I visited a toy importer that supplies the own-label range of a large supermarket chain. The chain reopens every price each spring. They want a palm-sized toy quadcopter to box with a remote and a USB charge lead they already buy, 200,000 sets a year.

What they need:
- Ready to fly, it must drop into the remote's stowage tray: 85 x 85 mm and 27 mm high at most.
- Under 20 g flying. No payload.
- 3.7 V nominal, 4.6 W in a hover, 0.11 h of hover on a charge.
- Their lead gives 4.2 V at 0.3 A, has the charge control in its plug, and ends in a two-pin PicoBlade plug of 1.25 mm pitch. Full in 45 minutes.
- Their remote works at 2.4 GHz; 50 m range. The aircraft holds its height hands-off and does flips, so thrust should be at least 1.5 times weight.
- Children from eight fly it indoors. It will fall 2 m onto hard floors and hit walls. Flying level into a flat wall, something must touch before a blade does.
- Whatever shields the blades takes 1 N, up or down, at its outer edge without staying bent. Shields and blades are replaced by hand.
- The battery is reached only with a tool, and no wire is within a finger's reach.
- The child can tell nose from tail in a dim room.

Price aim: 4.50 dollars ex works for the aircraft alone. Because of the spring talks, bought items should be common patterns with more than one source.

We have our own toolroom, presses, moulding machines, milling, printing and a board assembly line, and the usual suppliers for castings, turned parts, springs, rubber and foam, batteries and small motors.

The designer's answer:

**How much lift a 3.7 V cell can buy**

The charge lead settles the supply: 4.2 V at the end of charge means one lithium cell. At 4.6 W for 0.11 h I need 0.51 Wh. A 150 mAh pouch holds 0.15 x 3.7 = 0.555 Wh, and 0.3 A charges it at 2C. The common 801718 pack is at most 17 x 19 x 8 mm and weighs 4.2 g.

For the motors, the price decides. A brushless motor needs six transistors and its own control; a brushed one needs a single low-side transistor. I take the common coreless 6 x 10 mm motor, 62,000 rpm free and about 0.6 mN m stalled, and put the propeller straight on its 0.8 mm shaft. Brush wear is the trade-off. At full throttle the propeller takes 0.3 mN m at 31,000 rpm, half of each figure, and I expect 7 g of lift: 28 g from four.

Lift goes with speed squared, so 23,500 rpm gives 28 x (23.5/31)² = 16 g. I estimate 1.2 A there, and 40 mA for the electronics: 1.24 x 3.7 = 4.6 W. I carry 15 g as the design mass, but with moulded walls thick enough to fill, the parts add up to about 17 g, so I check 17 g, and 16 g as the most that 4.6 W will lift.

The propeller is 35 mm across. The 85 mm limit would allow about 39.5 mm. For the same lift that saves 11% of the 0.42 W each rotor puts into the air, about 0.05 W. It also asks 13% more torque, so 27% more than the 0.3 W of heat in each winding, about 0.08 W. The larger propeller loses, and its arms are longer.

**Where an 8 mm cell can go**

The motors stand on a 36 mm square, which leaves 1 mm between the swept discs. On the diagonals the discs come within 8 mm of the middle, while the cell's corners lie 12.7 mm out. A cell on top of the board would stand in the blades' way. It goes in a belly under the board, and the roof stays low: the blades clear it by about 0.9 mm.

The cheapest frame would be the board itself, with motors at its tips. That leaves the cell and eight motor leads bare, which the brief forbids, so a cover would be needed anyway. I make the frame from two ABS shells that meet at a level seam 10 mm above the floor. Both are injection moulded, with walls of about 0.9 mm. Every opening is formed where the mould halves meet, so neither tool needs a slide. The cost is some narrow shut-off lands beside the clips, at 1 degree or less, which will wear first.

Each motor presses up into a sleeve in the canopy, on five ribs 0.08 mm tight on the diameter, until it meets a lip. Lift pushes the can against that lip, so the ribs only have to stop it turning and hold it in handling. The rear end stands in a cup of the lower shell, with ribs 0.2 mm below it.

The shells close with four clips and four screws. The screws keep the battery behind a tool; the clips hold the motor pods, 10 mm further out than the screws. Each clip is a loop 0.95 mm thick that springs 0.3 mm over a barb. Joined to the cup right up to the seam it would be free over 1.4 mm, and strain would be 1.5 x 0.95 x 0.3 / 1.4² = 22%: it would break. A slit behind it frees 3.7 mm, for 3.1% with a rigid root. The root gives, and I estimate 1.8%, to be tested.

**Meeting the wall first**

Full rings round the blades, with 1 mm of air and a 2 mm bar, would fit: a 39 mm motor square and 80 mm across. But each weighs 122 mm x 4 mm² x 0.9 mg/mm³ = 0.44 g before any spokes, and weight is what I lack. I use four open loops of about 0.2 g instead, one outside each motor, reaching 22.3 mm from its axis. A flat wall touches two of them 2.2 mm before it reaches a blade.

The loops are polypropylene, which bends where ABS would crack, and are separate so that a broken one costs little. Each has a curved tongue that plugs into the canopy, forked into two barbed prongs. The barbs slope both ways, so a pull takes the guard off. 1 N at the outer edge acts 18.5 mm from the tongue; where the 1 mm fork leaves 2.9 mm of the tongue's 3.9 mm width, 1.5 mm thick, that is 6 x 18.5 / (2.9 x 1.5²) = 17 MPa, against some 30 MPa at yield. The tongue's barbs cost one slide in this tool.

The propellers are also polypropylene. White ones turn clockwise and orange ones anticlockwise, each colour on its own diagonal, so that the torques cancel and a child can see which goes where. The bore has three flats that grip the shaft.

**One board, one switch, eleven wires**

An X-shaped glass-epoxy board, 0.8 mm thick, reaches into the arms. It is clamped between posts below and bosses above by the four 1.4 x 7 mm screws. It carries controller, radio, gyro, barometer and four transistors, with blue lamps at the nose and red at the tail over small holes in the lower shell.

Four stalled motors on a full cell take 4 x 4.2 V / 3 ohm = 5.6 A; the cell gives 7.5 A in bursts and its protection cuts at 8 A. The small slide switch is rated at 0.3 A, so motor current cannot pass through it. It feeds only the regulator, and so all gate drive. In its off position it joins the charge socket to the cell, so the motors cannot start while it charges. The 0.3 A of charge uses its whole rating.

Each motor's two 0.4 mm leads leave at the rear, rise in a 2.4 mm duct beside the can and pass a V notch in the canopy that holds them while the shell goes on. They are soldered on top of the board, away from the pouch. Two leads come from the cell, and the antenna wire curls under the roof.

Foam with adhesive on both faces fills the 1.95 mm between cell and board. It is 3 mm thick when free, so it also takes up thinner packs. A hole makes room for the barometer. The cell covers that hole, so the foam must be open-celled to let air in; its grade isn't specified yet.

**Building it upside down**

Board, motors, foam and cell are soldered and tested in a jig as one unit. The canopy lies on its back, and the unit's motors are pressed in. The lower shell follows, with a peg that finds a notch in the board and lets it close one way only. Then come the screws, and after turning over, guards and propellers. The joints are on top of the board, so a new cell or motor means propellers off, four screws, four clips, the whole unit pushed out of the canopy, and two solder joints. That is slow, and I accept it for a cheap toy.

**Against the brief**

The lighter shells asked for under 4.6 W are not yet in the model that follows, and its release waits for them.

- Size: met, 75.4 x 75.4 x 23.5 mm.
- Mass under 20 g: met on estimate, about 17 g; to be weighed.
- 4.6 W: missed on estimate, with about 5.0 W at 17 g. At 16 g it would come to just 4.6 W, on an estimated current, so shell weight is the first thing to watch: at least 17 - 16 = 1 g must come out of the two shells, by thinner walls, and the hover power is then to be measured. How thin they can be and still fill has to be found in a trial mould, and it may cost strength in the 2 m fall.
- 0.11 h: 0.12 h at 16 g and 0.11 h at 17 g, with nothing spare; to be tested.
- Thrust: 28/17 = 1.65 on estimate, less on a low cell; to be tested.
- Charge: the plug fits. 0.15 Ah / 0.3 A is 30 minutes plus the taper; to be tested.
- Range, height hold and lamps in a dim room: to be tested.
- Wall: met in level flight. Tilted beyond about 28 degrees, a blade touches first, because the guards lie below the blades.
- 1 N on a guard: met, 17 MPa against 30. About 1.8 N would leave it bent.
- 2 m fall: to be tested. Guards and propellers are meant to come off first.
- Replacement by hand: guards should pull off at about 10 N; to be tested, with the propellers.
- Battery behind a tool, wires out of reach: met, by the four screws, and with every open gap toward a wire under 2 mm wide.
- Common bought patterns: met for motor, cell, switch, socket and screws; the board's chips are still to be chosen.
- Price: not costed; parts, moulding and assembly have to be added up against the 4.50 dollars before release. Brushed direct drive, shell moulds without slides and no charger on board serve it.

design.py (build123d, millimetres) builds the pieces and their assembly, and ends with product, the parts list, where each made piece names the folder of its shop programs. Its other words: bodies: what moves as one, the first standing still; joins: how the copies of a body hold; joints: a tree, each at 0 in the pose drawn; holds_by: the pair that keeps a setting, or hand, or load; stops: copies that meet at the end of a range; cables: drawn only; order: each copy with the way it comes from, and how far; show: about six seconds of the product at work; yearly: how many are made in a year; spec: the ratings, loads, sizes and flows of such a product; drives: what moves each axis; balances: it walks, flies, swims or balances.

FILE: design.py
"""Palm-sized toy quadcopter: two moulded shells, four coreless motors, one flight board and a pouch cell."""
import functools
import math
from bisect import bisect
from itertools import accumulate

from build123d import *


# ---- Layout. The nose is toward -y. A pod's own x points outward along its arm.
MOTOR_SQUARE = 36
POD_R = MOTOR_SQUARE / math.sqrt(2)
ARMS = (225, 315, 45, 135)  # rotors 1 to 4: near left, near right, far right, far left
SEAM_Z = 10
WALL, FLOOR, ROOT_R = 0.9, 1.05, 0.3
WAIST = 11.1  # from the middle to each scooped side, at the seam
SCOOP_R = 18
ARM_END = 23  # inside the pod

# ---- Canopy
CROWN_Z, CROWN_R = 19.7, 49
SIDE_DRAFT, EDGE_R, BLEND_R = 4, 2, 0.8
SLEEVE_R, SLEEVE_TOP_R, SHOULDER_Z = 4.5, 4.4, 14.8
COLLAR_R, COLLAR_Z, COLLAR_HOLE_R, POD_EDGE_R = 3.5, 17, 2.2, 0.3
WINDOW_ANGLES, WINDOW_W, WINDOW_R, WINDOW_Z = (59, 135, 225, 301), 1.4, 3.54, 16.1
PAD_R, PAD_W = 5.65, 6.4  # the sleeve's outer side, thick enough to fill behind the guard's socket
SOCKET_IN_R, SOCKET_R, SOCKET_ANGLE = 3.1, 4.7, 29  # the guard's curved socket, with radial flanks; its back is open to the motor
LEDGE_DEPTH, LEDGE_W = 3.5, 0.3  # it widens here for the guard's barbs
KEY_ANGLE, KEY_W, KEY_R, KEY_TOP_Z, KEY_KNEE_Z = 43, 1.1, 4.1, 16.8, 15.9  # sloping ribs beside the guard's root
BARB_R, BARB_W, BARB_Z, BARB_LAND = PAD_R + 0.35, 3.4, 11.3, 0.3
SEAT_RING_R = 3.9
SEAT_R, SEAT_L, LEAD_IN = 3.05, 2.8, 0.3
SEAT_RIBS, SEAT_RIB_W, SEAT_GRIP = 5, 0.4, 0.08  # ribs, tight on the can's diameter by SEAT_GRIP: a thumb pushes a motor in or out
LEAD_NOTCH_W, LEAD_MOUTH_W, LEAD_NOTCH_Z = 0.8, 1.8, 11.4  # a V that grips a motor's two leads in line with the cup's duct
SWITCH_GAP_W, SOCKET_GAP_W, SOCKET_GAP_Z = 6.9, 4.8, 16.6
BOSS_D, PILOT_D, PILOT_Z = 2.9, 1.1, 16.6

# ---- Lower shell. Rows: z, waist along x, waist along y, centre x and y of the arm's or corner's round, its radius.
BELLY_Z, HULL_STEPS = 1.2, 22
HULL = [(SEAM_Z, WAIST, WAIST, 15.5, 15.5, 2.63), (9.3, 11.07, 11.08, 15.5, 15.5, 2.6), (8.6, 11, 11.06, 15.4, 15.4, 2.4),
        (8.2, 10.95, 11.04, 14.6, 14.6, 1.8), (7.7, 10.85, 11.02, 12.8, 12.8, 1.8), (6.7, 10.55, 11, 10.6, 10.7, 2.1),
        (5.2, 10.1, 10.95, 8.4, 9, 2.45), (4, 9.9, 10.9, 7.55, 8.55, 2.55), (2.8, 9.85, 10.88, 7.4, 8.45, 2.6),
        (1.8, 9.6, 10.6, 7.3, 8.35, 2.4), (BELLY_Z, 8.85, 9.9, 7.2, 8.25, 1.75)]
HOLD = [(SEAM_Z + 0.6, 10.17, 10.17, 15.5, 15.5, 1.7), (9.9, 10.14, 10.14, 15.5, 15.5, 1.68), (9.4, 10.1, 10.12, 15.4, 15.4, 1.56),
        (9.1, 10.07, 10.1, 14.6, 14.6, 1.18), (8.6, 10, 10.09, 12.8, 12.8, 1.18), (7.4, 9.78, 10.06, 10.5, 10.6, 1.4),
        (5.8, 9.27, 10.01, 8.4, 9, 1.55), (4.3, 8.97, 9.96, 7.65, 8.65, 1.52), (3.1, 8.9, 9.93, 7.55, 8.55, 1.48),
        (2.5, 8.83, 9.85, 7.5, 8.5, 1.43), (BELLY_Z + FLOOR, 8.45, 9.45, 7.45, 8.45, 1.1)]  # the room inside, 0.4 clear of the largest cell
RIM_R, RIM_Z = 4.4, 8.4
CUP_R, CUP_FOOT_R, CUP_Z = 4.05, 3.95, 1.7
CUP_BORE_R = 3.15
CUP_FLOOR_Z = CUP_Z + FLOOR
FOOT_ANGLES, FOOT_W, FOOT_T = (0, 90, 270), 1.9, 1.1
NOTCH_W, NOTCH_R, NOTCH_Z = 1.6, 2.6, 4.1
BULGE_R, BULGE_X = 3, -1.5  # on the cup's inner side, round the duct
DUCT_R, DUCT_W, DUCT_MOUTH_W = 3.6, 2.4, 3  # the leads' way up beside the can, three times as wide as the pair
REST_W, REST_R, REST_PLAY = 1, 2.2, 0.2  # ribs under the motor
CLIP_IN_R, CLIP_R = PAD_R + 0.05, 6.65  # one wall thick, outside the pad
CLIP_W, CLIP_Z, CLIP_KNEE_Z, CLIP_ROOT_Z = 6.4, 12.3, 7, 5.1
CLIP_WINDOW_W, CLIP_CORNER_R, CLIP_PLAY = 3.8, 0.8, 0.1
CLIP_SLIT_Z = 7.3  # a slit frees the legs over 3.7, so that with their gussets they spring 0.3 over the barb at 1.8% of strain
NAIL_NOTCH_W, NAIL_NOTCH_H = 2, 0.8  # under the switch's knob
PEG_AT, PEG_D, PEG_Z = (6.8, -10.5), 1.2, 13.4  # enters a notch in the board, so that the shell closes one way only
SCREW_R = 15.1  # on the arms
SCREW_SEAT_Z, HEAD_BORE_D, SCREW_HOLE_D, POST_D, WELL_D, TIE_W = 9.1, 3, 1.6, 3.45, 4.6, 2.2
LAMP_R, LAMP_HOLE_D = 18.5, 1.2
VENT_W, VENT_L, VENT_X, VENT_Z, VENT_PITCH, VENTS = 1.1, 4, 7.3, 3.2, 2.4, 5

# ---- Guard
GUARD_T, GUARD_BAR, GUARD_EDGE_R = 2, 2, 0.55
GUARD_REACH, GUARD_CORNER_R, GUARD_SPREAD, GUARD_ROOT_HALF, GUARD_EYE_X = 22.3, 3.6, 23, 2.1, 5.6
GUARD_ROOT_ANGLE = 32.5
TONGUE_L, TONGUE_TAPER, TONGUE_PLAY, TONGUE_ROOT_R = 4.6, 0.06, 0.1, 0.35  # 1.5 thick, and forked into two barbed prongs
TONGUE_RIB_ANGLE, TONGUE_RIB_W, TONGUE_RIB_L, TONGUE_GRIP = 16, 0.4, 2.2, 0.04  # two crush ribs take up the play and seat the root on the collar
FORK_DEPTH, FORK_W, FORK_MOUTH_W = 0.8, 1, 1.8
PRONG_BARB, PRONG_PRELOAD = 0.2, 0.05  # how far a prong springs, and how far it stays sprung to draw the guard down

# ---- Propeller
PROP_R = 17.5
HUB_R, HUB_Z, HUB_TOP_Z = 1.6, 15.4, 23.5
HUB_BORE_D, HUB_GRIP_D = 1, 0.7  # three flats in the bore grip the 0.8 shaft
BLADE_Z, BLADE_DROOP, CAMBER = 20.85, 1.6, 0.03  # height at the axis, degrees of droop, fall of the mean line per square of the distance across
ROOT_PITCH, TIP_PITCH = 26, 14
PLANFORM = [(0.6, 1.25), (3, 1.65), (5.5, 2.15), (8, 2.5), (10.5, 2.6), (13, 2.45), (15, 2.05), (16.4, 1.5), (17.2, 0.85), (PROP_R, 0.3)]  # radius, half chord
BLADE_T, BLADE_TIP_T, TIP_TAPER = 0.8, 0.55, 0.4  # an aerofoil with edges of 0.3, on a spine thick enough to fill
AEROFOIL = [(1, 0.4), (0.8, 0.85), (0.4, 1), (-0.2, 1), (-0.65, 0.88), (-1, 0.32)]  # from nose to tail: place on the half chord, share of the thickness
BLADE_ANGLES = (-24, 39, -20, 42)

# ---- Coreless motor 0610, in its own z from the rear face
MOTOR_D, MOTOR_L = 6, 10
MOTOR_TOP_Z = SHOULDER_Z - WALL
MOTOR_Z = MOTOR_TOP_Z - MOTOR_L
SHAFT_D, SHAFT_OUT, THRUST_Z = 0.8, 5, 0.5
CAN_T, CAP_T, CRIMP_W = 0.25, 0.8, 0.8
TUBE_D, TUBE_BORE, TUBE_Z = 2, 1.6, 3
BUSH_L, BUSH_PLAY = 1, 0.04
MAGNET_D, MAGNET_L = 4.4, 5.8
COIL_D, COIL_BORE, COIL_Z, COIL_L = 5.3, 4.7, 2.1, 7.2
COMMUTATOR_D, COMMUTATOR_Z, DISC_T = 1.4, 0.9, 0.6
BRUSH_T, BRUSH_L, BRUSH_H, BRUSH_Z = 0.1, 2.4, 0.5, 1.2

# ---- Electrics
BOARD_Z, BOARD_T, BOARD_INSET, BOARD_TIP, BOARD_HOLE_D = 12.2, 0.8, 1.25, 20.6, 1.7
BOARD_TOP_Z = BOARD_Z + BOARD_T
BOARD_NOTCH_D = PEG_D + 0.4
MOTOR_HOLES = {"plus": 17.45, "minus": 19.55}  # plated holes along each arm; the leads enter from below and are soldered on top
CELL_W, CELL_L, CELL_T, CELL_EDGE_R = 17, 19, 8, 1  # the pack's largest sizes, over its protection board
CELL_HEAD_W, CELL_HEAD_L, CELL_HEAD_T = 15, 4, 5  # the top seal with the protection board folded on it, under the switch
CELL_Z = BELLY_Z + FLOOR
CELL_HOLES = {"plus": (6.3, 8.3), "minus": (-6.3, 8.3)}
FOAM_W, FOAM_L, FOAM_T, FOAM_CORNER_R = 16, 14, 3, 1
FOAM_Y = -CELL_HEAD_L / 2
FOAM_HOLE_D, BAROMETER_AT = 3.6, (0, 0.2)  # the barometer lies in the foam's hole
SWITCH_W, SWITCH_D, SWITCH_H, SWITCH_Y = 6.7, 2.7, 1.4, 8.1  # PCM12 pattern
SWITCH_PEG_D, SWITCH_PEG_L, SWITCH_PEG_PITCH, SWITCH_HOLE_D = 0.75, 0.5, 3, 0.9
KNOB_W, KNOB_L, KNOB_H, SWITCH_TRAVEL = 1.3, 2.5, 1, 1.5  # the knob stands 0.85 out of the shell
JACK_W, JACK_D, JACK_H, JACK_Y = 4.25, 4.2, 3.4, 8.05  # Molex PicoBlade 53261, two pins at 1.25
JACK_PITCH = 1.25
ANTENNA_HOLE = (-6.3, -9.8)
SCREW_D, SCREW_L, SCREW_HEAD_D, SCREW_HEAD_H = 1.4, 7, 2.7, 1.15
LEAD_D, CELL_LEAD_D = 0.4, 1

UP = (Align.CENTER, Align.CENTER, Align.MIN)
DOWN = (Align.CENTER, Align.CENTER, Align.MAX)
FROM_AXIS = (Align.MIN, Align.CENTER)


def tan(degrees):
    return math.tan(math.radians(degrees))


def polar(r, degrees):
    return r * math.cos(math.radians(degrees)), r * math.sin(math.radians(degrees))


def on_arms(r, z=0):
    """A place on each arm, with its x pointing outward."""
    return [Location((*polar(r, a), z), (0, 0, a)) for a in ARMS]


def turned(angles):
    return [Rot(0, 0, a) for a in angles]


def level(z):
    return Plane.XY.offset(z)


def ring_sector(profile, angle=360):
    """A profile of (radius, z) revolved by angle, evenly about +x."""
    with BuildPart() as sector:
        with BuildSketch(Plane.XZ.rotated((0, 0, -angle / 2))):
            Polygon(*profile, align=None)
        revolve(axis=Axis.Z, revolution_arc=angle)
    return sector.part


def radial_bar(r0, r1, width, z0, z1, draft=0):
    """A bar along +x from r0 to r1, that narrows by draft from z0 toward z1."""
    with BuildPart() as bar:
        with BuildSketch(level(z0)):
            with Locations((r0, 0)):
                Rectangle(r1 - r0, width, align=FROM_AXIS)
        extrude(amount=z1 - z0, taper=draft)
    return bar.part


def radial_prism(half_outline):
    """A profile of (y, z), mirrored about y = 0 and run outward along +x through a pod."""
    with BuildPart() as prism:
        with BuildSketch(Plane.YZ):
            Polygon(*half_outline, *[(-y, z) for y, z in half_outline[::-1]], align=None)
        extrude(amount=2 * SLEEVE_R, dir=(1, 0, 0))
    return prism.part


def keystone(flank):
    """What lies between the socket's two radial flanks, each moved out by a profile of (offset, z)."""
    with BuildPart() as stone:
        for side, mode in ((1, Mode.ADD), (-1, Mode.INTERSECT)):
            with BuildSketch(Plane.YZ.rotated((0, 0, side * SOCKET_ANGLE))):
                Polygon(*[(side * y, z) for y, z in [*flank, (-CLIP_R, flank[-1][1]), (-CLIP_R, flank[0][1])][::side]], align=None)
            extrude(amount=CLIP_R, both=True, mode=mode)
    return stone.part


# ---------------------------------------------------------------- canopy
@functools.cache
def canopy_star(inset):
    """The crowned four-armed body, inset from the outer skin."""
    foot, height = SEAM_Z - inset, CROWN_Z - SEAM_Z + 2
    with BuildPart() as star:
        with Locations((0, 0, CROWN_Z - CROWN_R)):
            Sphere(CROWN_R - inset, rotation=(0, 90, 0))
        with Locations((0, 0, foot)):
            Box(2 * ARM_END, 2 * ARM_END, height, rotation=(0, 0, 45), align=UP, mode=Mode.INTERSECT)
            with PolarLocations(WAIST + SCOOP_R, 4):
                r = SCOOP_R + inset * (1 - tan(SIDE_DRAFT))
                Cone(r, r + height * tan(SIDE_DRAFT), height, align=UP, mode=Mode.SUBTRACT)
        crown = star.faces().filter_by(GeomType.SPHERE)[0]
        fillet([e for e in crown.edges() if e.length > 10], EDGE_R - inset)
    return star.part


def guard_recess():
    """The collar's face between the two ribs, on which the guard's root bears."""
    return ring_sector([(SOCKET_IN_R, SHOULDER_Z), (SLEEVE_R, SHOULDER_Z), (SLEEVE_R, COLLAR_Z), (SOCKET_IN_R - 0.03, COLLAR_Z)], 2 * KEY_ANGLE - 6)


@functools.cache
def sleeve():
    """The outside of one motor sleeve: collar, pad, the guard's keys and the clip's barb."""
    with BuildPart() as pod:
        add(ring_sector([(0, SEAM_Z), (PAD_R, SEAM_Z), (PAD_R - 0.06, SHOULDER_Z - 0.1), (PAD_R - 0.16, SHOULDER_Z), (0, SHOULDER_Z)], 120))
        add(radial_bar(2, 7, PAD_W, SEAM_Z, COLLAR_Z, 1), mode=Mode.INTERSECT)
        with BuildSketch(Plane.XZ):
            corners = [(SLEEVE_TOP_R, SHOULDER_Z), (COLLAR_R - 0.04, COLLAR_Z)]
            Polygon((0, SEAM_Z), (SLEEVE_R, SEAM_Z), corners[0], (COLLAR_R, SHOULDER_Z), corners[1], (0, COLLAR_Z), align=None)
            fillet([v for v in vertices() if any(math.dist((v.X, v.Y), corner) < 0.01 for corner in corners)], POD_EDGE_R)
        revolve(axis=Axis.Z)
        add(guard_recess(), mode=Mode.SUBTRACT)
        slope = [(2.8, SHOULDER_Z - 0.5), (KEY_R + 0.03, SHOULDER_Z - 0.5), (KEY_R, KEY_KNEE_Z), (COLLAR_R + 0.25, KEY_TOP_Z), (2.8, KEY_TOP_Z)]
        with Locations(*turned((KEY_ANGLE, -KEY_ANGLE))):
            add(ring_sector(slope, 40) & radial_bar(2, 5, KEY_W, SHOULDER_Z - 0.5, KEY_TOP_Z, 0.7))
        ramp = [(SLEEVE_R, SEAM_Z), (PAD_R + 0.05, SEAM_Z), (BARB_R, BARB_Z - BARB_LAND), (BARB_R, BARB_Z), (SLEEVE_R, BARB_Z)]
        add(ring_sector(ramp, 60) & radial_bar(2, 7, BARB_W, SEAM_Z, BARB_Z))
    return pod.part


def window_grooves():
    """Four grooves in a motor's seat; they break through the collar as its windows."""
    with BuildPart() as grooves:
        with Locations(*turned(WINDOW_ANGLES)):
            add(radial_bar(2, 5, WINDOW_W + 0.14, SEAM_Z - 0.5, WINDOW_Z, 0.7))
        add(ring_sector([(0, SEAM_Z - 1), (WINDOW_R + 0.08, SEAM_Z - 1), (WINDOW_R, WINDOW_Z), (0, WINDOW_Z)]), mode=Mode.INTERSECT)
    return grooves.part


def guard_socket():
    """A curved slot through the pad, with a lead-in, and a sloping ledge on each flank."""
    ledge, wide, mouth = SHOULDER_Z - LEDGE_DEPTH, TONGUE_PLAY + LEDGE_W, SHOULDER_Z - LEAD_IN
    with BuildPart() as socket:
        add(ring_sector([(SEAT_R - 0.5, SEAM_Z), (SOCKET_R, SEAM_Z), (SOCKET_R - 0.03, ledge), (SOCKET_R, mouth), (SOCKET_R + 0.2, SHOULDER_Z),
                         (SOCKET_IN_R, SHOULDER_Z), (SOCKET_IN_R + 0.01, MOTOR_TOP_Z), (SEAT_R - 0.5, MOTOR_TOP_Z)], 90))
        add(keystone([(wide + 0.02, SEAM_Z), (wide, ledge - LEDGE_W), (TONGUE_PLAY, ledge), (TONGUE_PLAY + 0.03, mouth), (TONGUE_PLAY + 0.12, SHOULDER_Z)]), mode=Mode.INTERSECT)
    return socket.part


def lead_notch():
    with BuildPart() as notch:
        add(radial_prism([(LEAD_MOUTH_W / 2, SEAM_Z), (LEAD_NOTCH_W / 2 + 0.01, SEAM_Z + 0.4), (LEAD_NOTCH_W / 2, LEAD_NOTCH_Z)]))
        add(radial_bar(2, SLEEVE_R, 2 * LEAD_MOUTH_W, SEAM_Z, LEAD_NOTCH_Z), mode=Mode.INTERSECT)
    return Rot(0, 0, 180) * notch.part


@functools.cache
def sleeve_bores():
    """What is hollow in one sleeve."""
    crest, rib_z = (MOTOR_D - SEAT_GRIP) / 2, MOTOR_TOP_Z - SEAT_L
    with BuildPart() as ribs:
        with PolarLocations(0, SEAT_RIBS, start_angle=180):
            add(radial_bar(2, 4, SEAT_RIB_W, SEAM_Z, MOTOR_TOP_Z))
        add(ring_sector([(crest + LEAD_IN, rib_z - 2 * LEAD_IN), (crest + LEAD_IN, MOTOR_TOP_Z), (crest, MOTOR_TOP_Z), (crest, rib_z)]), mode=Mode.INTERSECT)
    with BuildPart() as bores:
        add(ring_sector([(0, SEAM_Z), (SEAT_R + 0.02, SEAM_Z), (SEAT_R - 0.02, MOTOR_TOP_Z),
                         (COLLAR_HOLE_R + 0.05, MOTOR_TOP_Z), (COLLAR_HOLE_R, WINDOW_Z), (COLLAR_HOLE_R + 0.05, COLLAR_Z), (0, COLLAR_Z)]))
        add(ribs.part, mode=Mode.SUBTRACT)
        add(window_grooves())
        add(lead_notch())
        add(guard_socket())
    return bores.part


def tail_opening():
    """The stepped opening for the switch and the charge socket."""
    with BuildPart() as opening:
        with Locations(Rot(0, 0, 90)):
            add(radial_bar(WAIST - 3, WAIST + 1.5, SWITCH_GAP_W + 0.1, SEAM_Z - 0.5, BOARD_Z + 0.05, 1))
            add(radial_bar(WAIST - 3, WAIST + 1.5, SOCKET_GAP_W + 0.2, SEAM_Z - 0.5, SOCKET_GAP_Z, 1))
    return opening.part


@functools.cache
def make_canopy():
    with BuildPart() as room:
        add(canopy_star(WALL))
        with Locations(*on_arms(POD_R, SEAM_Z - 1)):
            Cone(SEAT_RING_R, SEAT_RING_R + 0.1, 8, align=UP, mode=Mode.SUBTRACT)
        fillet(room.edges(Select.NEW).filter_by(lambda e: e.center().Z > SEAM_Z), ROOT_R)
        with Locations(*on_arms(SCREW_R, BOARD_TOP_Z)):  # screw bosses, on which the board lies
            Cone(BOSS_D / 2, BOSS_D / 2 + 0.07, 6, align=UP, mode=Mode.SUBTRACT)
            fillet(room.edges(Select.NEW), ROOT_R)
    with BuildPart() as canopy:
        add(canopy_star(0))
        with Locations(*on_arms(POD_R)):
            add(sleeve())
        fillet(canopy.edges(Select.NEW).filter_by(lambda e: e.center().Z > SEAM_Z + 0.2), BLEND_R)
        add(room.part, mode=Mode.SUBTRACT)
        with Locations(*on_arms(POD_R)):
            add(sleeve_bores(), mode=Mode.SUBTRACT)
        with Locations(*on_arms(SCREW_R)):  # pilot holes, with a lead-in and a pointed end
            add(ring_sector([(0, BOARD_TOP_Z), (SCREW_D / 2, BOARD_TOP_Z), (PILOT_D / 2, BOARD_TOP_Z + 0.15), (PILOT_D / 2, PILOT_Z - 0.5), (0.25, PILOT_Z), (0, PILOT_Z)]),
                mode=Mode.SUBTRACT)
        add(tail_opening(), mode=Mode.SUBTRACT)
    return canopy.part


# ---------------------------------------------------------------- lower shell
def hull_section(z, waist_x, waist_y, cx, cy, r):
    """Four scooped sides, tangent to four rounds."""
    def touch(waist, along, across):
        scoop = (across ** 2 + (waist - along) ** 2 - r ** 2) / (2 * (r - waist + along))
        k = r / (r + scoop)
        return along + (waist + scoop - along) * k, across * (1 - k)

    a, b = touch(waist_x, cx, cy), touch(waist_y, cy, cx)[::-1]
    tip = Vector(cx, cy) + Vector(b[1] - a[1], a[0] - b[0]).normalized() * r
    half = [(a[0], -a[1]), (waist_x, 0), a, (tip.X, tip.Y), b, (0, waist_y), (-b[0], b[1]), (-tip.X, tip.Y)]
    points = [(s * x, s * y, z) for s in (1, -1) for x, y in half]
    return Wire([Edge.make_three_point_arc(points[k], points[k + 1], points[(k + 2) % 16]) for k in range(0, 16, 2)])


def between(a, b, t):
    return tuple(u + (v - u) * t for u, v in zip(a, b))


def hull(rows):
    """A smooth solid, lofted through sections at even steps on a curve that the rows steer."""
    for _ in range(4):
        rows = [rows[0], *[between(a, b, t) for a, b in zip(rows, rows[1:]) for t in (0.25, 0.75)], rows[-1]]
    run = [0, *accumulate(math.dist(a[:3], b[:3]) + 0.3 * math.dist(a[3:], b[3:]) for a, b in zip(rows, rows[1:]))]
    spots = [(bisect(run, s := run[-1] * k / HULL_STEPS) - 1, s) for k in range(1, HULL_STEPS)]
    even = [between(rows[i], rows[i + 1], (s - run[i]) / (run[i + 1] - run[i])) for i, s in spots]
    return Solid.make_loft([hull_section(*row) for row in (rows[0], *even, rows[-1])])


def clip_window():
    return radial_bar(2, 8, CLIP_WINDOW_W + 0.2, CLIP_ROOT_Z - 1, BARB_Z + CLIP_PLAY, 1)


def clip_slit():
    with BuildPart() as slit:
        with BuildSketch(Plane.XZ.rotated((0, 0, -65))) as section:
            Polygon((RIM_R, SEAM_Z), (RIM_R + 0.04, CLIP_SLIT_Z), (CLIP_IN_R - 0.04, CLIP_SLIT_Z + 0.4), (CLIP_IN_R, SEAM_Z), align=None)
            fillet(section.vertices().sort_by(Axis.Y)[:2], ROOT_R)
        revolve(axis=Axis.Z, revolution_arc=130)
    return slit.part


@functools.cache
def clip_loop():
    """The loop that clips over the barb, on its two gussets."""
    with BuildPart() as loop:
        add(ring_sector([(CUP_BORE_R, CLIP_ROOT_Z), (CLIP_R - 0.07, CLIP_ROOT_Z), (CLIP_R, CLIP_Z - CLIP_CORNER_R), (CLIP_R - 0.02, CLIP_Z), (CLIP_IN_R + 0.2, CLIP_Z),
                         (CLIP_IN_R, CLIP_Z - 0.3), (CLIP_IN_R, SEAM_Z), (CUP_BORE_R, SEAM_Z)], 130))
        with BuildSketch(Plane.YZ):
            Polygon((-CLIP_W / 2 + 0.15, CLIP_ROOT_Z - 1), (CLIP_W / 2 - 0.15, CLIP_ROOT_Z - 1), (CLIP_W / 2, CLIP_Z), (-CLIP_W / 2, CLIP_Z), align=None)
            fillet(vertices().group_by(Axis.Y)[-1], CLIP_CORNER_R)
        extrude(amount=CLIP_R + 1, mode=Mode.INTERSECT)
        with BuildSketch(Plane.XZ):
            Polygon((1, CLIP_ROOT_Z - 0.1), (CLIP_R + 1, CLIP_ROOT_Z - 0.1), (CLIP_R + 1, CLIP_KNEE_Z + 0.7), (1, CLIP_ROOT_Z + 0.1), align=None)
        extrude(amount=CLIP_W, both=True, mode=Mode.SUBTRACT)
        add(clip_window(), mode=Mode.SUBTRACT)
    return loop.part


@functools.cache
def cup():
    """The outside of one motor cup, with its feet, the leads' duct and the clip."""
    with BuildPart() as feet:
        with Locations(*turned(FOOT_ANGLES)):
            add(radial_bar(2, 5, FOOT_W, CUP_Z + 0.5, 0, 2))
        add(ring_sector([(CUP_FOOT_R - FOOT_T + 0.1, 0), (CUP_FOOT_R - 0.1, 0), (CUP_FOOT_R, CUP_Z), (CUP_FOOT_R - FOOT_T, CUP_Z)]), mode=Mode.INTERSECT)
    with BuildPart() as pod:
        add(ring_sector([(0, CUP_Z), (CUP_FOOT_R, CUP_Z), (CUP_R, RIM_Z - 0.6), (RIM_R - 0.1, RIM_Z), (RIM_R, SEAM_Z), (0, SEAM_Z)]))
        with Locations((BULGE_X, 0, CUP_Z)):
            Cone(BULGE_R - 0.05, BULGE_R + 0.06, RIM_Z + 0.6 - CUP_Z, align=UP)
        add(feet.part)
        add(clip_loop() - clip_slit())
    return pod.part


def cup_notches():
    with BuildPart() as notches:
        with PolarLocations(0, 4, start_angle=45):
            add(radial_bar(NOTCH_R, 5, NOTCH_W, CUP_Z - 0.5, NOTCH_Z, 1))
    return notches.part


def duct(grow=0):
    """The leads' way up the cup's inner side. Its mouth flares, and gathers them as the shell goes on."""
    floor, half, throat = CUP_FLOOR_Z - grow, DUCT_W / 2 + grow, SEAM_Z - 1.2
    with BuildPart() as way:
        add(ring_sector([(0, floor), (DUCT_R + grow - 0.04, floor), (DUCT_R + grow + 0.04, throat), (RIM_R + grow, SEAM_Z - 0.4), (RIM_R + grow + 0.02, SEAM_Z), (0, SEAM_Z)], 120))
        add(radial_prism([(half - 0.04, floor), (half + 0.04, throat), (DUCT_MOUTH_W / 2 + grow, SEAM_Z)]), mode=Mode.INTERSECT)
    return Rot(0, 0, 180) * way.part


@functools.cache
def cup_bore():
    with BuildPart() as bore:
        add(ring_sector([(0, CUP_FLOOR_Z), (CUP_BORE_R - 0.07, CUP_FLOOR_Z), (CUP_BORE_R, SEAM_Z - 2 * LEAD_IN), (CUP_BORE_R + LEAD_IN, SEAM_Z), (0, SEAM_Z)]))
        add(duct())
        with Locations(*turned(FOOT_ANGLES)):
            add(radial_bar(REST_R, 3.5, REST_W, CUP_FLOOR_Z, MOTOR_Z - REST_PLAY, 1), mode=Mode.SUBTRACT)
    return bore.part


def vents():
    """Two rows of slots under the cell."""
    with BuildPart() as slots:
        with BuildSketch(level(BELLY_Z - 0.5)):
            with GridLocations(2 * VENT_X, VENT_PITCH, 2, VENTS):
                SlotOverall(VENT_L, VENT_W)
        extrude(amount=VENT_Z - BELLY_Z + 0.5)
    return slots.part


def nail_notch():
    return Rot(0, 0, 90) * radial_bar(WAIST - 2, WAIST + 1, NAIL_NOTCH_W, SEAM_Z + 0.5, SEAM_Z - NAIL_NOTCH_H, 2)


@functools.cache
def make_lower_shell():
    with BuildPart() as room:
        add(hull(HOLD))
        with Locations(*on_arms(POD_R, RIM_Z)):
            Cylinder(SEAT_RING_R, 3, align=UP, mode=Mode.SUBTRACT)
        with Locations(*on_arms(SCREW_R, SEAM_Z + 1)):  # screw wells, tied to both walls of the arm
            Cone(WELL_D / 2 + 0.15, WELL_D / 2, 8, align=DOWN, mode=Mode.SUBTRACT)
            add(radial_bar(-TIE_W / 2, TIE_W / 2, 8, 0, -7, -0.5), mode=Mode.SUBTRACT)
        with Locations(Location(PEG_AT, -90)):  # the rib on which the peg stands
            add(radial_bar(-PEG_D / 2 - 0.02, 2, PEG_D + 0.04, SEAM_Z + 1, CELL_Z + 0.2, -0.5), mode=Mode.SUBTRACT)
    with BuildPart() as shell:
        add(hull(HULL))
        with Locations(*on_arms(POD_R)):
            add(cup())
        add(room.part, mode=Mode.SUBTRACT)
        with Locations(*on_arms(POD_R)):
            add(cup_bore(), mode=Mode.SUBTRACT)
            add(cup_notches(), mode=Mode.SUBTRACT)
        with Locations(*on_arms(SCREW_R, SEAM_Z)):  # posts that press the board against the canopy's bosses
            Cone(POST_D / 2 + 0.05, POST_D / 2, BOARD_Z - SEAM_Z, align=UP)
        with Locations(PEG_AT):
            add(ring_sector([(0, SEAM_Z), (PEG_D / 2, SEAM_Z), (PEG_D / 2 - 0.08, PEG_Z - LEAD_IN), (PEG_D / 2 - 0.25, PEG_Z), (0, PEG_Z)]))
        with Locations(*on_arms(SCREW_R, SCREW_SEAT_Z)):
            Cone(HEAD_BORE_D / 2 + 0.1, HEAD_BORE_D / 2, 8, align=DOWN, mode=Mode.SUBTRACT)
            Cylinder(SCREW_HOLE_D / 2, BOARD_TOP_Z - SCREW_SEAT_Z, align=UP, mode=Mode.SUBTRACT)
        with Locations(*on_arms(LAMP_R, SEAM_Z)):
            Cylinder(LAMP_HOLE_D / 2, 4, align=DOWN, mode=Mode.SUBTRACT)
        add(vents(), mode=Mode.SUBTRACT)
        add(nail_notch(), mode=Mode.SUBTRACT)
    return shell.part


# ---------------------------------------------------------------- guard
def guard_wedge(inset, start):
    """The loop's triangle, inset from its outline, from x = start to the outer arc."""
    root_half = GUARD_ROOT_HALF - inset / math.cos(math.radians(GUARD_SPREAD))
    half = lambda x: root_half + (x - COLLAR_R + 0.6) * tan(GUARD_SPREAD)
    with BuildSketch() as wedge:
        Polygon((start, -half(start)), (GUARD_REACH + 1, -half(GUARD_REACH + 1)), (GUARD_REACH + 1, half(GUARD_REACH + 1)), (start, half(start)), align=None)
        Circle(GUARD_REACH - inset, mode=Mode.INTERSECT)
        fillet(wedge.vertices().filter_by(lambda v: v.X > GUARD_REACH / 2 and abs(v.Y) > 1), GUARD_CORNER_R - inset)
    return wedge.sketch


def tongue():
    """Curved like its socket. The prongs' barbs slope both ways, so that a pull takes the guard off."""
    outer, barb = SOCKET_R - TONGUE_PLAY, TONGUE_PLAY + PRONG_BARB
    ramp = TONGUE_PLAY + PRONG_PRELOAD - LEDGE_DEPTH
    with BuildPart() as fork:
        with BuildSketch(Plane.XZ.rotated((0, 0, -45))):
            Polygon((SOCKET_IN_R, 0.5), (SOCKET_IN_R, -TONGUE_L), (outer - TONGUE_TAPER - LEAD_IN, -TONGUE_L), (outer - TONGUE_TAPER, LEAD_IN - TONGUE_L),
                    (outer, 0), (outer + 0.5, 0), (outer + 0.5, 0.5), align=None)
            fillet(vertices().sort_by_distance((outer, 0))[0], TONGUE_ROOT_R)
        revolve(axis=Axis.Z, revolution_arc=90)
        add(keystone([(0, 1), (0, ramp), (barb, ramp - barb), (barb, ramp - barb - 0.15), (-0.1, -TONGUE_L)]), mode=Mode.INTERSECT)
        crest = SOCKET_R + TONGUE_GRIP
        rib = [(outer - 0.3, 0.3), (outer - 0.3, -TONGUE_RIB_L), (outer - 0.1, -TONGUE_RIB_L), (crest - 0.01, -TONGUE_RIB_L / 2), (crest, 0.3)]
        with Locations(*turned((TONGUE_RIB_ANGLE, -TONGUE_RIB_ANGLE))):
            add(ring_sector(rib, 20) & radial_bar(2, 6, TONGUE_RIB_W, 0.3, -TONGUE_RIB_L, 1))
        add(radial_prism([(FORK_W / 4, -FORK_DEPTH), (FORK_W / 2, -FORK_DEPTH - FORK_W / 4), (FORK_MOUTH_W / 2, -TONGUE_L)]), mode=Mode.SUBTRACT)
    return fork.part


@functools.cache
def make_guard():
    """About the motor's axis, with its underside at z = 0."""
    with BuildPart() as guard:
        extrude(guard_wedge(0, 1), amount=GUARD_T)
        fillet(guard.edges().filter_by(Plane.XY).filter_by(lambda e: e.center().X > 2), GUARD_EDGE_R)
        with BuildSketch() as eye:
            add(guard_wedge(GUARD_BAR, GUARD_EYE_X))
            fillet(eye.vertices().group_by(Axis.X)[0], 0.7)
        extrude(amount=GUARD_T, mode=Mode.SUBTRACT)
        fillet(guard.edges(Select.LAST).filter_by(Plane.XY), GUARD_EDGE_R)
        add(ring_sector([(SOCKET_IN_R, -1), (GUARD_REACH + 1, -1), (GUARD_REACH + 1, GUARD_T + 1), (SOCKET_IN_R, GUARD_T + 1)], 2 * GUARD_ROOT_ANGLE), mode=Mode.INTERSECT)
        add(tongue())
    return guard.part


# ---------------------------------------------------------------- propellers
def blade_point(hand, r, ahead, above=0):
    """A point on the blade's twisted and cambered mean surface, so far toward its leading edge, or above it."""
    pitch = ROOT_PITCH + (TIP_PITCH - ROOT_PITCH) * r / PROP_R
    return Vector(r, hand * ahead, BLADE_Z - r * tan(BLADE_DROOP) + ahead * tan(pitch) - CAMBER * ahead ** 2 + above)


def blade_section(hand, r, half):
    thick = min(BLADE_T, BLADE_TIP_T + (PROP_R - r) * TIP_TAPER)
    back, face = ([blade_point(hand, r, place * half, side * share * thick / 2) for place, share in AEROFOIL] for side in (1, -1))
    return Face(Wire([Edge.make_spline(back), Edge.make_line(back[-1], face[-1]), Edge.make_spline(face[::-1]), Edge.make_line(face[0], back[0])]))


def propeller(hand):
    """hand 1 lifts when it turns anticlockwise as seen from above, -1 clockwise."""
    with BuildPart() as blade:
        loft([blade_section(hand, *row) for row in PLANFORM])
    dome_z, bore_top = HUB_TOP_Z - HUB_R, MOTOR_TOP_Z + SHAFT_OUT
    with BuildPart() as prop:
        with BuildSketch(Plane.XZ.rotated((0, 0, 90))):
            with BuildLine():
                Polyline((0, HUB_TOP_Z), (0, HUB_Z), (HUB_R - 0.06, HUB_Z), (HUB_R, dome_z - 2.3), (HUB_R, dome_z))
                CenterArc((0, dome_z), HUB_R, 0, 90)
            make_face()
        revolve(axis=Axis.Z)
        with PolarLocations(0, 2):
            add(blade.part)
        with BuildSketch(level(HUB_Z)):  # the bore; the shaft's tip stops on its floor
            Circle(HUB_BORE_D / 2)
            RegularPolygon(HUB_GRIP_D / 2, 3, major_radius=False, mode=Mode.INTERSECT)
        extrude(amount=bore_top - HUB_Z, mode=Mode.SUBTRACT)
        with Locations((0, 0, HUB_Z)):
            Cone(HUB_BORE_D / 2 + 0.1, HUB_GRIP_D / 2 - 0.05, LEAD_IN, align=UP, mode=Mode.SUBTRACT)
    return prop.part


@functools.cache
def make_white_propeller():
    return propeller(-1)


@functools.cache
def make_orange_propeller():
    return propeller(1)  # the other hand, without which the four torques would not cancel


# ---------------------------------------------------------------- bought: the motor, part by part
def tube(outer, inner, z, length):
    with BuildPart() as piece:
        with BuildSketch(level(z)):
            Circle(outer / 2)
            Circle(inner / 2, mode=Mode.SUBTRACT)
        extrude(amount=length)
    return piece.part


def crimps():
    with BuildPart() as lugs:
        with PolarLocations(0, 4, start_angle=45):
            add(radial_bar(MOTOR_D / 2 - 0.6, MOTOR_D / 2 - 0.1, CRIMP_W, 0, 0.3))
    return lugs.part


def make_motor_can():
    r = MOTOR_D / 2
    with BuildPart() as can:
        add(ring_sector([(r - CAN_T, 0), (r, 0), (r, MOTOR_L), (TUBE_D / 2, MOTOR_L), (TUBE_D / 2, MOTOR_L - BUSH_L), (TUBE_D / 2 + CAN_T, MOTOR_L - BUSH_L),
                         (TUBE_D / 2 + CAN_T, MOTOR_L - CAN_T), (r - CAN_T, MOTOR_L - CAN_T)]))
        fillet(can.edges().group_by(Axis.Z)[-1].sort_by(SortBy.LENGTH)[-1], 0.3)
        add(crimps())
    return can.part


def make_motor_bearing_tube():
    return tube(TUBE_D, TUBE_BORE, TUBE_Z, MOTOR_L - TUBE_Z)


def make_motor_magnet():
    return tube(MAGNET_D, TUBE_D, TUBE_Z, MAGNET_L)


def make_motor_bush():
    return tube(TUBE_BORE, SHAFT_D + BUSH_PLAY, 0, BUSH_L)


def make_motor_end_cap():
    with BuildPart() as cap:
        Cylinder(MOTOR_D / 2 - CAN_T, CAP_T, align=UP)
        with Locations((0, 0, THRUST_Z)):
            Cylinder(1, CAP_T, align=UP, mode=Mode.SUBTRACT)
        add(crimps(), mode=Mode.SUBTRACT)
        with PolarLocations(0, 2):  # brush posts
            with Locations((BRUSH_L - 1, COMMUTATOR_D / 2 + BRUSH_T, CAP_T)):
                Box(0.8, 0.6, 1, align=(Align.CENTER, Align.MIN, Align.MIN))
    return cap.part


def make_motor_brush():
    with BuildPart() as brush:
        with Locations((-0.6, COMMUTATOR_D / 2, BRUSH_Z)):
            Box(BRUSH_L, BRUSH_T, BRUSH_H, align=Align.MIN)
    return brush.part


def make_motor_shaft():
    with BuildPart() as shaft:
        with Locations((0, 0, THRUST_Z)):
            Cylinder(SHAFT_D / 2, MOTOR_L + SHAFT_OUT - THRUST_Z, align=UP)
        chamfer(shaft.edges().filter_by(GeomType.CIRCLE), 0.1)
    return shaft.part


def make_motor_commutator():
    top = TUBE_Z - 0.05
    return ring_sector([(SHAFT_D / 2, COMMUTATOR_Z), (COMMUTATOR_D / 2, COMMUTATOR_Z), (COMMUTATOR_D / 2, COIL_Z), (COIL_BORE / 2, COIL_Z),
                        (COIL_BORE / 2, COIL_Z + DISC_T), (COMMUTATOR_D / 2, COIL_Z + DISC_T), (COMMUTATOR_D / 2, top), (SHAFT_D / 2, top)])


def make_motor_winding():
    return tube(COIL_D, COIL_BORE, COIL_Z, COIL_L)


# ---------------------------------------------------------------- electrics
@functools.cache
def make_flight_board():
    with BuildPart() as board:
        with BuildSketch() as outline:
            Rectangle(2 * BOARD_TIP, 2 * BOARD_TIP, rotation=45)
            with PolarLocations(WAIST + SCOOP_R, 4):
                Circle(SCOOP_R + BOARD_INSET, mode=Mode.SUBTRACT)
            fillet(outline.vertices(), 0.5)
            with Locations((PEG_AT[0], PEG_AT[1] - 1)):
                SlotCenterToCenter(2, BOARD_NOTCH_D, rotation=90, mode=Mode.SUBTRACT)
            with Locations(*on_arms(SCREW_R)):
                Circle(BOARD_HOLE_D / 2, mode=Mode.SUBTRACT)
            with Locations((-SWITCH_PEG_PITCH / 2, SWITCH_Y), (SWITCH_PEG_PITCH / 2, SWITCH_Y)):
                Circle(SWITCH_HOLE_D / 2, mode=Mode.SUBTRACT)
        extrude(amount=BOARD_T)
    return board.part


def make_foam_pad():
    with BuildPart() as pad:
        with BuildSketch():
            RectangleRounded(FOAM_W, FOAM_L, FOAM_CORNER_R)
            with Locations((BAROMETER_AT[0], BAROMETER_AT[1] - FOAM_Y)):
                Circle(FOAM_HOLE_D / 2, mode=Mode.SUBTRACT)
        extrude(amount=FOAM_T)
    return pad.part


def make_cell():
    """The pouch, and its taped head toward +y."""
    with BuildPart() as cell:
        with Locations((0, -CELL_HEAD_L / 2)):
            Box(CELL_W, CELL_L - CELL_HEAD_L, CELL_T, align=UP)
        fillet(cell.edges(), CELL_EDGE_R)
        with BuildSketch(Plane.XZ.offset(-CELL_L / 2)):
            RectangleRounded(CELL_HEAD_W, CELL_HEAD_T, CELL_EDGE_R, align=(Align.CENTER, Align.MIN))
        extrude(amount=CELL_HEAD_L + 2 * CELL_EDGE_R)
        fillet(cell.edges().group_by(Axis.Y)[-1], 0.8 * CELL_EDGE_R)
    return cell.part


def make_switch_body():
    """Hangs under the board from z = 0, with two pegs in it, and opens toward +y."""
    with BuildPart() as body:
        Box(SWITCH_W, SWITCH_D, SWITCH_H, align=DOWN)
        with GridLocations(SWITCH_PEG_PITCH, 0, 2, 1):
            Cylinder(SWITCH_PEG_D / 2, SWITCH_PEG_L, align=UP)
        with GridLocations(SWITCH_W, SWITCH_D - 0.5, 2, 2):  # anchor tabs
            Box(1, 0.5, 0.15, align=DOWN)
        with Locations(*[(k * SWITCH_TRAVEL, -SWITCH_D / 2) for k in (-1.5, 0.5, 1.5)]):  # charge, common and on
            Box(0.4, 1.6, 0.15, align=DOWN)
        with Locations((0, 0, -SWITCH_H / 2)):
            Box(3 + SWITCH_TRAVEL, 1.6, KNOB_H + 0.06, mode=Mode.SUBTRACT)
            Box(KNOB_W + SWITCH_TRAVEL + 0.2, SWITCH_D, KNOB_H + 0.06, align=(Align.CENTER, Align.MIN, Align.CENTER), mode=Mode.SUBTRACT)
    return body.part


def make_switch_slider():
    with BuildPart() as slider:
        Box(KNOB_W, SWITCH_D / 2 + KNOB_L, KNOB_H, align=(Align.CENTER, Align.MIN, Align.CENTER))
        chamfer(slider.edges().group_by(Axis.Y)[-1], 0.2)
        Box(3, 1.54, KNOB_H)
    return slider.part


def make_charge_socket():
    """Stands on the board, and opens toward +y."""
    with BuildPart() as socket:
        Box(JACK_W, JACK_D, JACK_H, align=UP)
        with Locations((0, 1 - JACK_D / 2, JACK_H / 2)):
            Box(JACK_W - 1, JACK_D, JACK_H - 1, align=(Align.CENTER, Align.MIN, Align.CENTER), mode=Mode.SUBTRACT)
        with Locations(*[(side * JACK_PITCH / 2, 0, JACK_H / 2 - 0.3) for side in (-1, 1)]):  # pins, off centre to key the plug
            Box(0.3, JACK_D - 1.4, 0.5)
        with Locations(*[(side * JACK_PITCH / 2, -JACK_D / 2, 0) for side in (-1, 1)]):  # solder tails
            Box(0.3, 2, 0.25, align=UP)
        with Locations((0, 0.1, 0)):  # solder tabs
            Box(7.6, 2.2, 0.25, align=UP)
    return socket.part


def make_screw():
    with BuildPart() as screw:
        add(ring_sector([(0, -SCREW_L), (0.15, -SCREW_L), (SCREW_D / 2, 1.1 - SCREW_L), (SCREW_D / 2, 0), (SCREW_HEAD_D / 2, 0),
                         (SCREW_HEAD_D / 2, 0.65), (0.95, SCREW_HEAD_H), (0, SCREW_HEAD_H)]))
        with Locations(*[Location((0, 0, SCREW_HEAD_H), (0, 0, a)) for a in (0, 90)]):
            Box(1.5, 0.35, 0.7, align=DOWN, mode=Mode.SUBTRACT)
    return screw.part

PODS = on_arms(POD_R)
MOTORS = on_arms(POD_R, MOTOR_Z)
ROTORS = [Location((*polar(POD_R, a), 0), (0, 0, turn)) for a, turn in zip(ARMS, BLADE_ANGLES)]

if __name__ == "__main__":
    can, bearing_tube, magnet, bush = make_motor_can(), make_motor_bearing_tube(), make_motor_magnet(), make_motor_bush()
    cap, brush, shaft, commutator, winding = make_motor_end_cap(), make_motor_brush(), make_motor_shaft(), make_motor_commutator(), make_motor_winding()
    screw = make_screw()
    assembly = Compound(children=[
        Location() * make_canopy(),  # Canopy-1
        Location() * make_lower_shell(),  # Lower shell-1
        *[place * make_guard() for place in on_arms(POD_R, SHOULDER_Z)],  # Guard
        *[place * make_white_propeller() for place in ROTORS[0::2]],  # White propeller
        *[place * make_orange_propeller() for place in ROTORS[1::2]],  # Orange propeller
        *[place * can for place in MOTORS],  # Motor can
        *[place * bearing_tube for place in MOTORS],  # Motor bearing tube
        *[place * magnet for place in MOTORS],  # Motor magnet
        *[place * Pos(0, 0, z) * bush for place in MOTORS for z in (TUBE_Z, MOTOR_L - BUSH_L)],  # Motor bush
        *[place * cap for place in MOTORS],  # Motor end cap
        *[place * Rot(0, 0, a) * brush for place in MOTORS for a in (0, 180)],  # Motor brush
        *[place * shaft for place in MOTORS],  # Motor shaft
        *[place * commutator for place in MOTORS],  # Motor commutator
        *[place * winding for place in MOTORS],  # Motor winding
        Location((0, 0, BOARD_Z)) * make_flight_board(),  # Flight board-1
        Location((0, SWITCH_Y, BOARD_Z)) * make_switch_body(),  # Switch body-1
        Location((SWITCH_TRAVEL / 2, SWITCH_Y, BOARD_Z - SWITCH_H / 2)) * make_switch_slider(),  # Switch slider-1
        Location((0, JACK_Y, BOARD_TOP_Z)) * make_charge_socket(),  # Charge socket-1
        Location((0, FOAM_Y, BOARD_Z - FOAM_T)) * make_foam_pad(),  # Foam pad-1
        Location((0, 0, CELL_Z)) * make_cell(),  # Cell-1
        *[place * Rot(180, 0, 0) * screw for place in on_arms(SCREW_R, SCREW_SEAT_Z)],  # Screw
    ])


def on_arm(k, r, side, z):
    """A point on arm k: r from the middle, and side to the left of the arm's line."""
    x, y = polar(1, ARMS[k])
    return [round(r * x - side * y, 3), round(r * y + side * x, 3), round(z, 3)]


def motor_lead(k, pole):
    """From the end cap round the can's edge, up the duct, through the canopy's notch and along the arm, up into its hole in the board."""
    duct_r, bend, hole = POD_R - 3.25, 3 * LEAD_D, MOTOR_HOLES[pole]
    side, low, high = LEAD_D / 2 if pole == "plus" else -LEAD_D / 2, CUP_FLOOR_Z + LEAD_D / 2 + 0.03, BOARD_Z - bend
    way = [(duct_r + 2.4, side, MOTOR_Z, -0.22, -1), (duct_r + bend, side, low, -1, 0), (duct_r, side, low + bend, 0, 1), (duct_r, side, high - bend, 0, 1),
           (duct_r - bend, side, high, -1, 0), *[(hole + bend, 2 * side, high, -1, 0)] * (pole == "plus"), (hole, 0, BOARD_Z, 0, 1)]
    return [["frame", on_arm(k, r, v, z), on_arm(k, dr, 0, dz)] for r, v, z, dr, dz in way]


def cell_lead(pole):
    """From the protection board, along the cell's head and up beside the switch into its hole in the board."""
    (x, y), bend = CELL_HOLES[pole], 3.3 * CELL_LEAD_D
    out, top = math.copysign(1, x), CELL_Z + CELL_HEAD_T
    low = top + CELL_LEAD_D / 2 + 0.05
    return [["frame", [out * CELL_LEAD_D, y, top], [out, 0, 0.5]], ["frame", [x - out * bend, y, low], [out, 0, 0]],
            ["frame", [x, y, low + bend], [0, 0, 1]], ["frame", [x, y, BOARD_Z], [0, 0, 1]]]


def antenna():
    """A quarter wave of wire, curled under the crown."""
    start = math.degrees(math.atan2(ANTENNA_HOLE[1], ANTENNA_HOLE[0]))
    curl = [["frame", [*polar(7.5, start + a), 17], [*polar(1, start + a + 90), 0]] for a in (45, 90, 135, 180)]
    return [["frame", [*ANTENNA_HOLE, BOARD_TOP_Z], [0, 0, 1]], *curl]


def motor_parts(n):
    fixed = [f"Motor {part}-{n}" for part in ("can", "bearing tube", "magnet", "end cap")] + [f"Motor {part}-{2 * n - k}" for part in ("bush", "brush") for k in (1, 0)]
    return fixed, [f"Motor {part}-{n}" for part in ("shaft", "commutator", "winding")]


FOUR = (1, 2, 3, 4)
PROPELLERS = dict(zip(FOUR, ("White propeller-1", "Orange propeller-1", "White propeller-2", "Orange propeller-2")))
SPIN = dict(zip(FOUR, (-1, 1, -1, 1)))
LEAD_COLOURS = {-1: ("red", "blue"), 1: ("white", "black")}
MOTOR = "coreless DC motor 0610, 3.7 V 2.4 W, 62000 rpm unloaded, 3 ohm, 0.8 mm shaft"
SWITCH = "side slide switch SPDT, PCM12 pattern, 2.5 mm knob, 6 V 0.3 A"
CELL = "lithium-polymer pouch cell 801718, 3.7 V 150 mAh, 25C, 50C in bursts, charge 2C, with 8 A protection circuit and leads, 8 x 17 x 19 at most"


def spin(*turns):
    return {f"rotor {n}": SPIN[n] * 360 * t for n, t in zip(FOUR, turns)}


product = {
    "name": "Palm-sized toy quadcopter",
    "yearly": 200000,
    "balances": True,
    "pieces": {
        "Canopy": {"folder": "canopy", "material": "ABS", "finish": "#0f7fa6 plastic"},
        "Lower shell": {"folder": "lower_shell", "material": "ABS", "finish": "white plastic"},
        "Guard": {"folder": "guard", "material": "PP", "finish": "white plastic"},
        "White propeller": {"folder": "white_propeller", "material": "PP", "finish": "white plastic"},
        "Orange propeller": {"folder": "orange_propeller", "material": "PP", "finish": "#f08414 plastic"},
        "Flight board": {"folder": "flight_board", "material": "FR4", "finish": "green plastic"},
        "Foam pad": {"folder": "foam_pad", "material": "foam", "finish": "black foam"},
        "Motor can": {"bought": MOTOR, "material": "steel", "finish": "nickel", "grams": 0.42},
        "Motor bearing tube": {"bought": MOTOR, "material": "brass", "finish": "brass", "grams": 0.06},
        "Motor magnet": {"bought": MOTOR, "material": "neodymium magnet", "finish": "nickel", "grams": 0.52},
        "Motor bush": {"bought": MOTOR, "material": "sintered bronze", "finish": "bronze", "grams": 0.01},
        "Motor end cap": {"bought": MOTOR, "material": "PA6", "finish": "white plastic", "grams": 0.02},
        "Motor brush": {"bought": MOTOR, "material": "phosphor bronze", "finish": "bronze", "grams": 0.001},
        "Motor shaft": {"bought": MOTOR, "material": "stainless steel 420", "finish": "steel", "grams": 0.06},
        "Motor commutator": {"bought": MOTOR, "material": "PA6", "finish": "black plastic", "grams": 0.02},  # its metal segments are one with the hub
        "Motor winding": {"bought": MOTOR, "material": "copper", "finish": "copper", "grams": 0.15},
        "Cell": {"bought": CELL, "material": "aluminium pouch", "finish": "aluminium", "grams": 4.2},
        "Switch body": {"bought": SWITCH, "material": "steel", "finish": "black plastic", "grams": 0.05},  # a steel cover on a nylon base, with brass pins
        "Switch slider": {"bought": SWITCH, "material": "PA6", "finish": "black plastic", "grams": 0.01},
        "Charge socket": {"bought": "Molex PicoBlade 53261-0271 socket, 2 pins at 1.25 mm, 1 A", "material": "PA6", "finish": "white plastic", "grams": 0.07},  # PA46, with tinned pins
        "Screw": {"bought": f"TAPPING {SCREW_D}x{SCREW_L}"},
    },
    "bodies": {"frame": ["Canopy-1", "Lower shell-1"], **{f"rotor {n}": [*motor_parts(n)[1], PROPELLERS[n]] for n in FOUR}, "slider": ["Switch slider-1"]},
    "joins": [
        ["Lower shell-1", "Canopy-1", "snap"],
        *[[f"Motor can-{n}", "Canopy-1", "press"] for n in FOUR],
        *[[f"Guard-{n}", "Canopy-1", "snap"] for n in FOUR],
        *[[PROPELLERS[n], f"Motor shaft-{n}", "press"] for n in FOUR],
        ["Switch body-1", "Flight board-1", "solder"],
        ["Charge socket-1", "Flight board-1", "solder"],
        ["Foam pad-1", "Flight board-1", "glue"],  # self-adhesive on both faces
        ["Cell-1", "Foam pad-1", "glue"],
    ],
    "joints": [
        *[{"name": f"rotor {n}", "type": "hinge", "on": "frame", "moves": f"rotor {n}", "at": on_arm(n - 1, POD_R, 0, MOTOR_TOP_Z), "axis": [0, 0, 1]} for n in FOUR],
        {"name": "power", "type": "slide", "on": "frame", "moves": "slider", "at": [0, SWITCH_Y, BOARD_Z - SWITCH_H / 2], "axis": [-1, 0, 0],
         "range": [0, SWITCH_TRAVEL], "holds_by": ["Switch slider-1", "Switch body-1"]},
    ],
    "stops": [{"joint": "power", "at": at, "between": ["Switch slider-1", "Switch body-1"]} for at in (0, SWITCH_TRAVEL)],
    # At full throttle, for a climb or a flip of some seconds, a propeller takes 0.3 mN m at 31000 rpm and lifts 7 g.
    # The aircraft hovers at about 23500 rpm and 0.17 mN m, with 0.3 W of heat in each winding.
    "drives": [{"joint": f"rotor {n}", "by": [f"Motor can-{n}", f"Motor winding-{n}"], "rated": 0.0003, "peak": 0.0006, "speed": 31000 * 6, "brake": False} for n in FOUR],
    # Rails, all on the flight board:
    #   VCELL    3.7 V: the cell, by its two leads to holes BT1. 1.2 A in a hover, 2.6 A at full throttle, and for an instant 5.6 A with four rotors
    #            at rest on a full cell, which gives 7.5 A in bursts. It returns through shunt R9, by which U1 sees a blocked rotor and cuts it within 0.1 s.
    #   VON      3.7 V, 40 mA: VCELL through the slide switch SW1 when it is on. Off takes away all gate drive, and so stops the motors.
    #   +3V0     3.0 V, 40 mA: regulator U5 from VON, for controller U1, radio U2, gyro and accelerometer U3 and barometer U4.
    #   VCHARGE  4.2 V, 0.3 A: socket J1, which SW1 joins to the cell only when it is off. The charger and its lamp are in the USB lead's plug;
    #            the lead and the remote are left out.
    # Motors 1 to 4: from VCELL, 0.65 A each at full throttle and 1.4 A at most, by low-side MOSFETs Q1 to Q4 (5.7 A) with freewheel diodes D1 to D4;
    # two leads each to holes M1 to M4 at the arms' tips.
    # Lamps: D5, D6 blue at the nose and D7, D8 red at the tail, sunk by U1. There are no brakes or encoders. The radio's wire antenna stands in J3.
    "cables": [
        *[{"d": LEAD_D, "finish": f"{colour} plastic", "through": motor_lead(n - 1, pole)} for n in FOUR for pole, colour in zip(MOTOR_HOLES, LEAD_COLOURS[SPIN[n]])],
        {"d": CELL_LEAD_D, "finish": "red plastic", "through": cell_lead("plus")},
        {"d": CELL_LEAD_D, "finish": "black plastic", "through": cell_lead("minus")},
        {"d": LEAD_D, "finish": "grey plastic", "through": antenna()},
    ],
    "order": [
        {"put": ["Canopy-1"]},
        # Board, cell and motors are soldered in a jig and tested as one unit, away from the shells.
        {"group": "chassis", "steps": [
            {"put": ["Flight board-1"]},
            {"put": ["Charge socket-1"], "from": [0, 0, 1], "travel": 5},
            {"put": ["Switch body-1", "Switch slider-1"], "from": [0, 0, -1], "travel": 5},
            *[{"put": sum(motor_parts(n), []), "from": [0, 0, -1], "travel": 14} for n in FOUR],
            {"put": ["Foam pad-1"], "from": [0, 0, -1], "travel": 5},
            {"put": ["Cell-1"], "from": [0, 0, -1], "travel": 10}]},
        {"put": ["@chassis"], "from": [0, 0, -1], "travel": 15},  # the jig presses the motors home, leads toward the arms, and each pair into its notch
        {"put": ["Lower shell-1"], "from": [0, 0, -1], "travel": 15},
        {"put": [f"Screw-{n}" for n in FOUR], "from": [0, 0, -1], "travel": 16},
        {"put": [f"Guard-{n}" for n in FOUR], "from": [0, 0, 1], "travel": 10},
        {"put": list(PROPELLERS.values()), "from": [0, 0, 1], "travel": 8},
    ],
    "show": [
        {"move": {"power": SWITCH_TRAVEL}, "seconds": 0.3},
        {"move": {"power": 0}, "seconds": 0.4},
        {"light": True, "seconds": 0.4},
        {"move": spin(1, 1, 1, 1), "seconds": 1, "steady": True},  # idle
        {"move": spin(5, 5, 5, 5), "seconds": 1.5, "steady": True},  # climb
        {"move": spin(7, 7, 9, 9), "seconds": 1.2, "steady": True},  # nose down
        {"move": spin(11, 9, 13, 11), "seconds": 1.2, "steady": True},  # yaw
    ],
    "spec": {"size": [74, 74, 24], "grams": 15, "volts": 3.7, "watts": 4.6, "run_hours": 0.11},
}
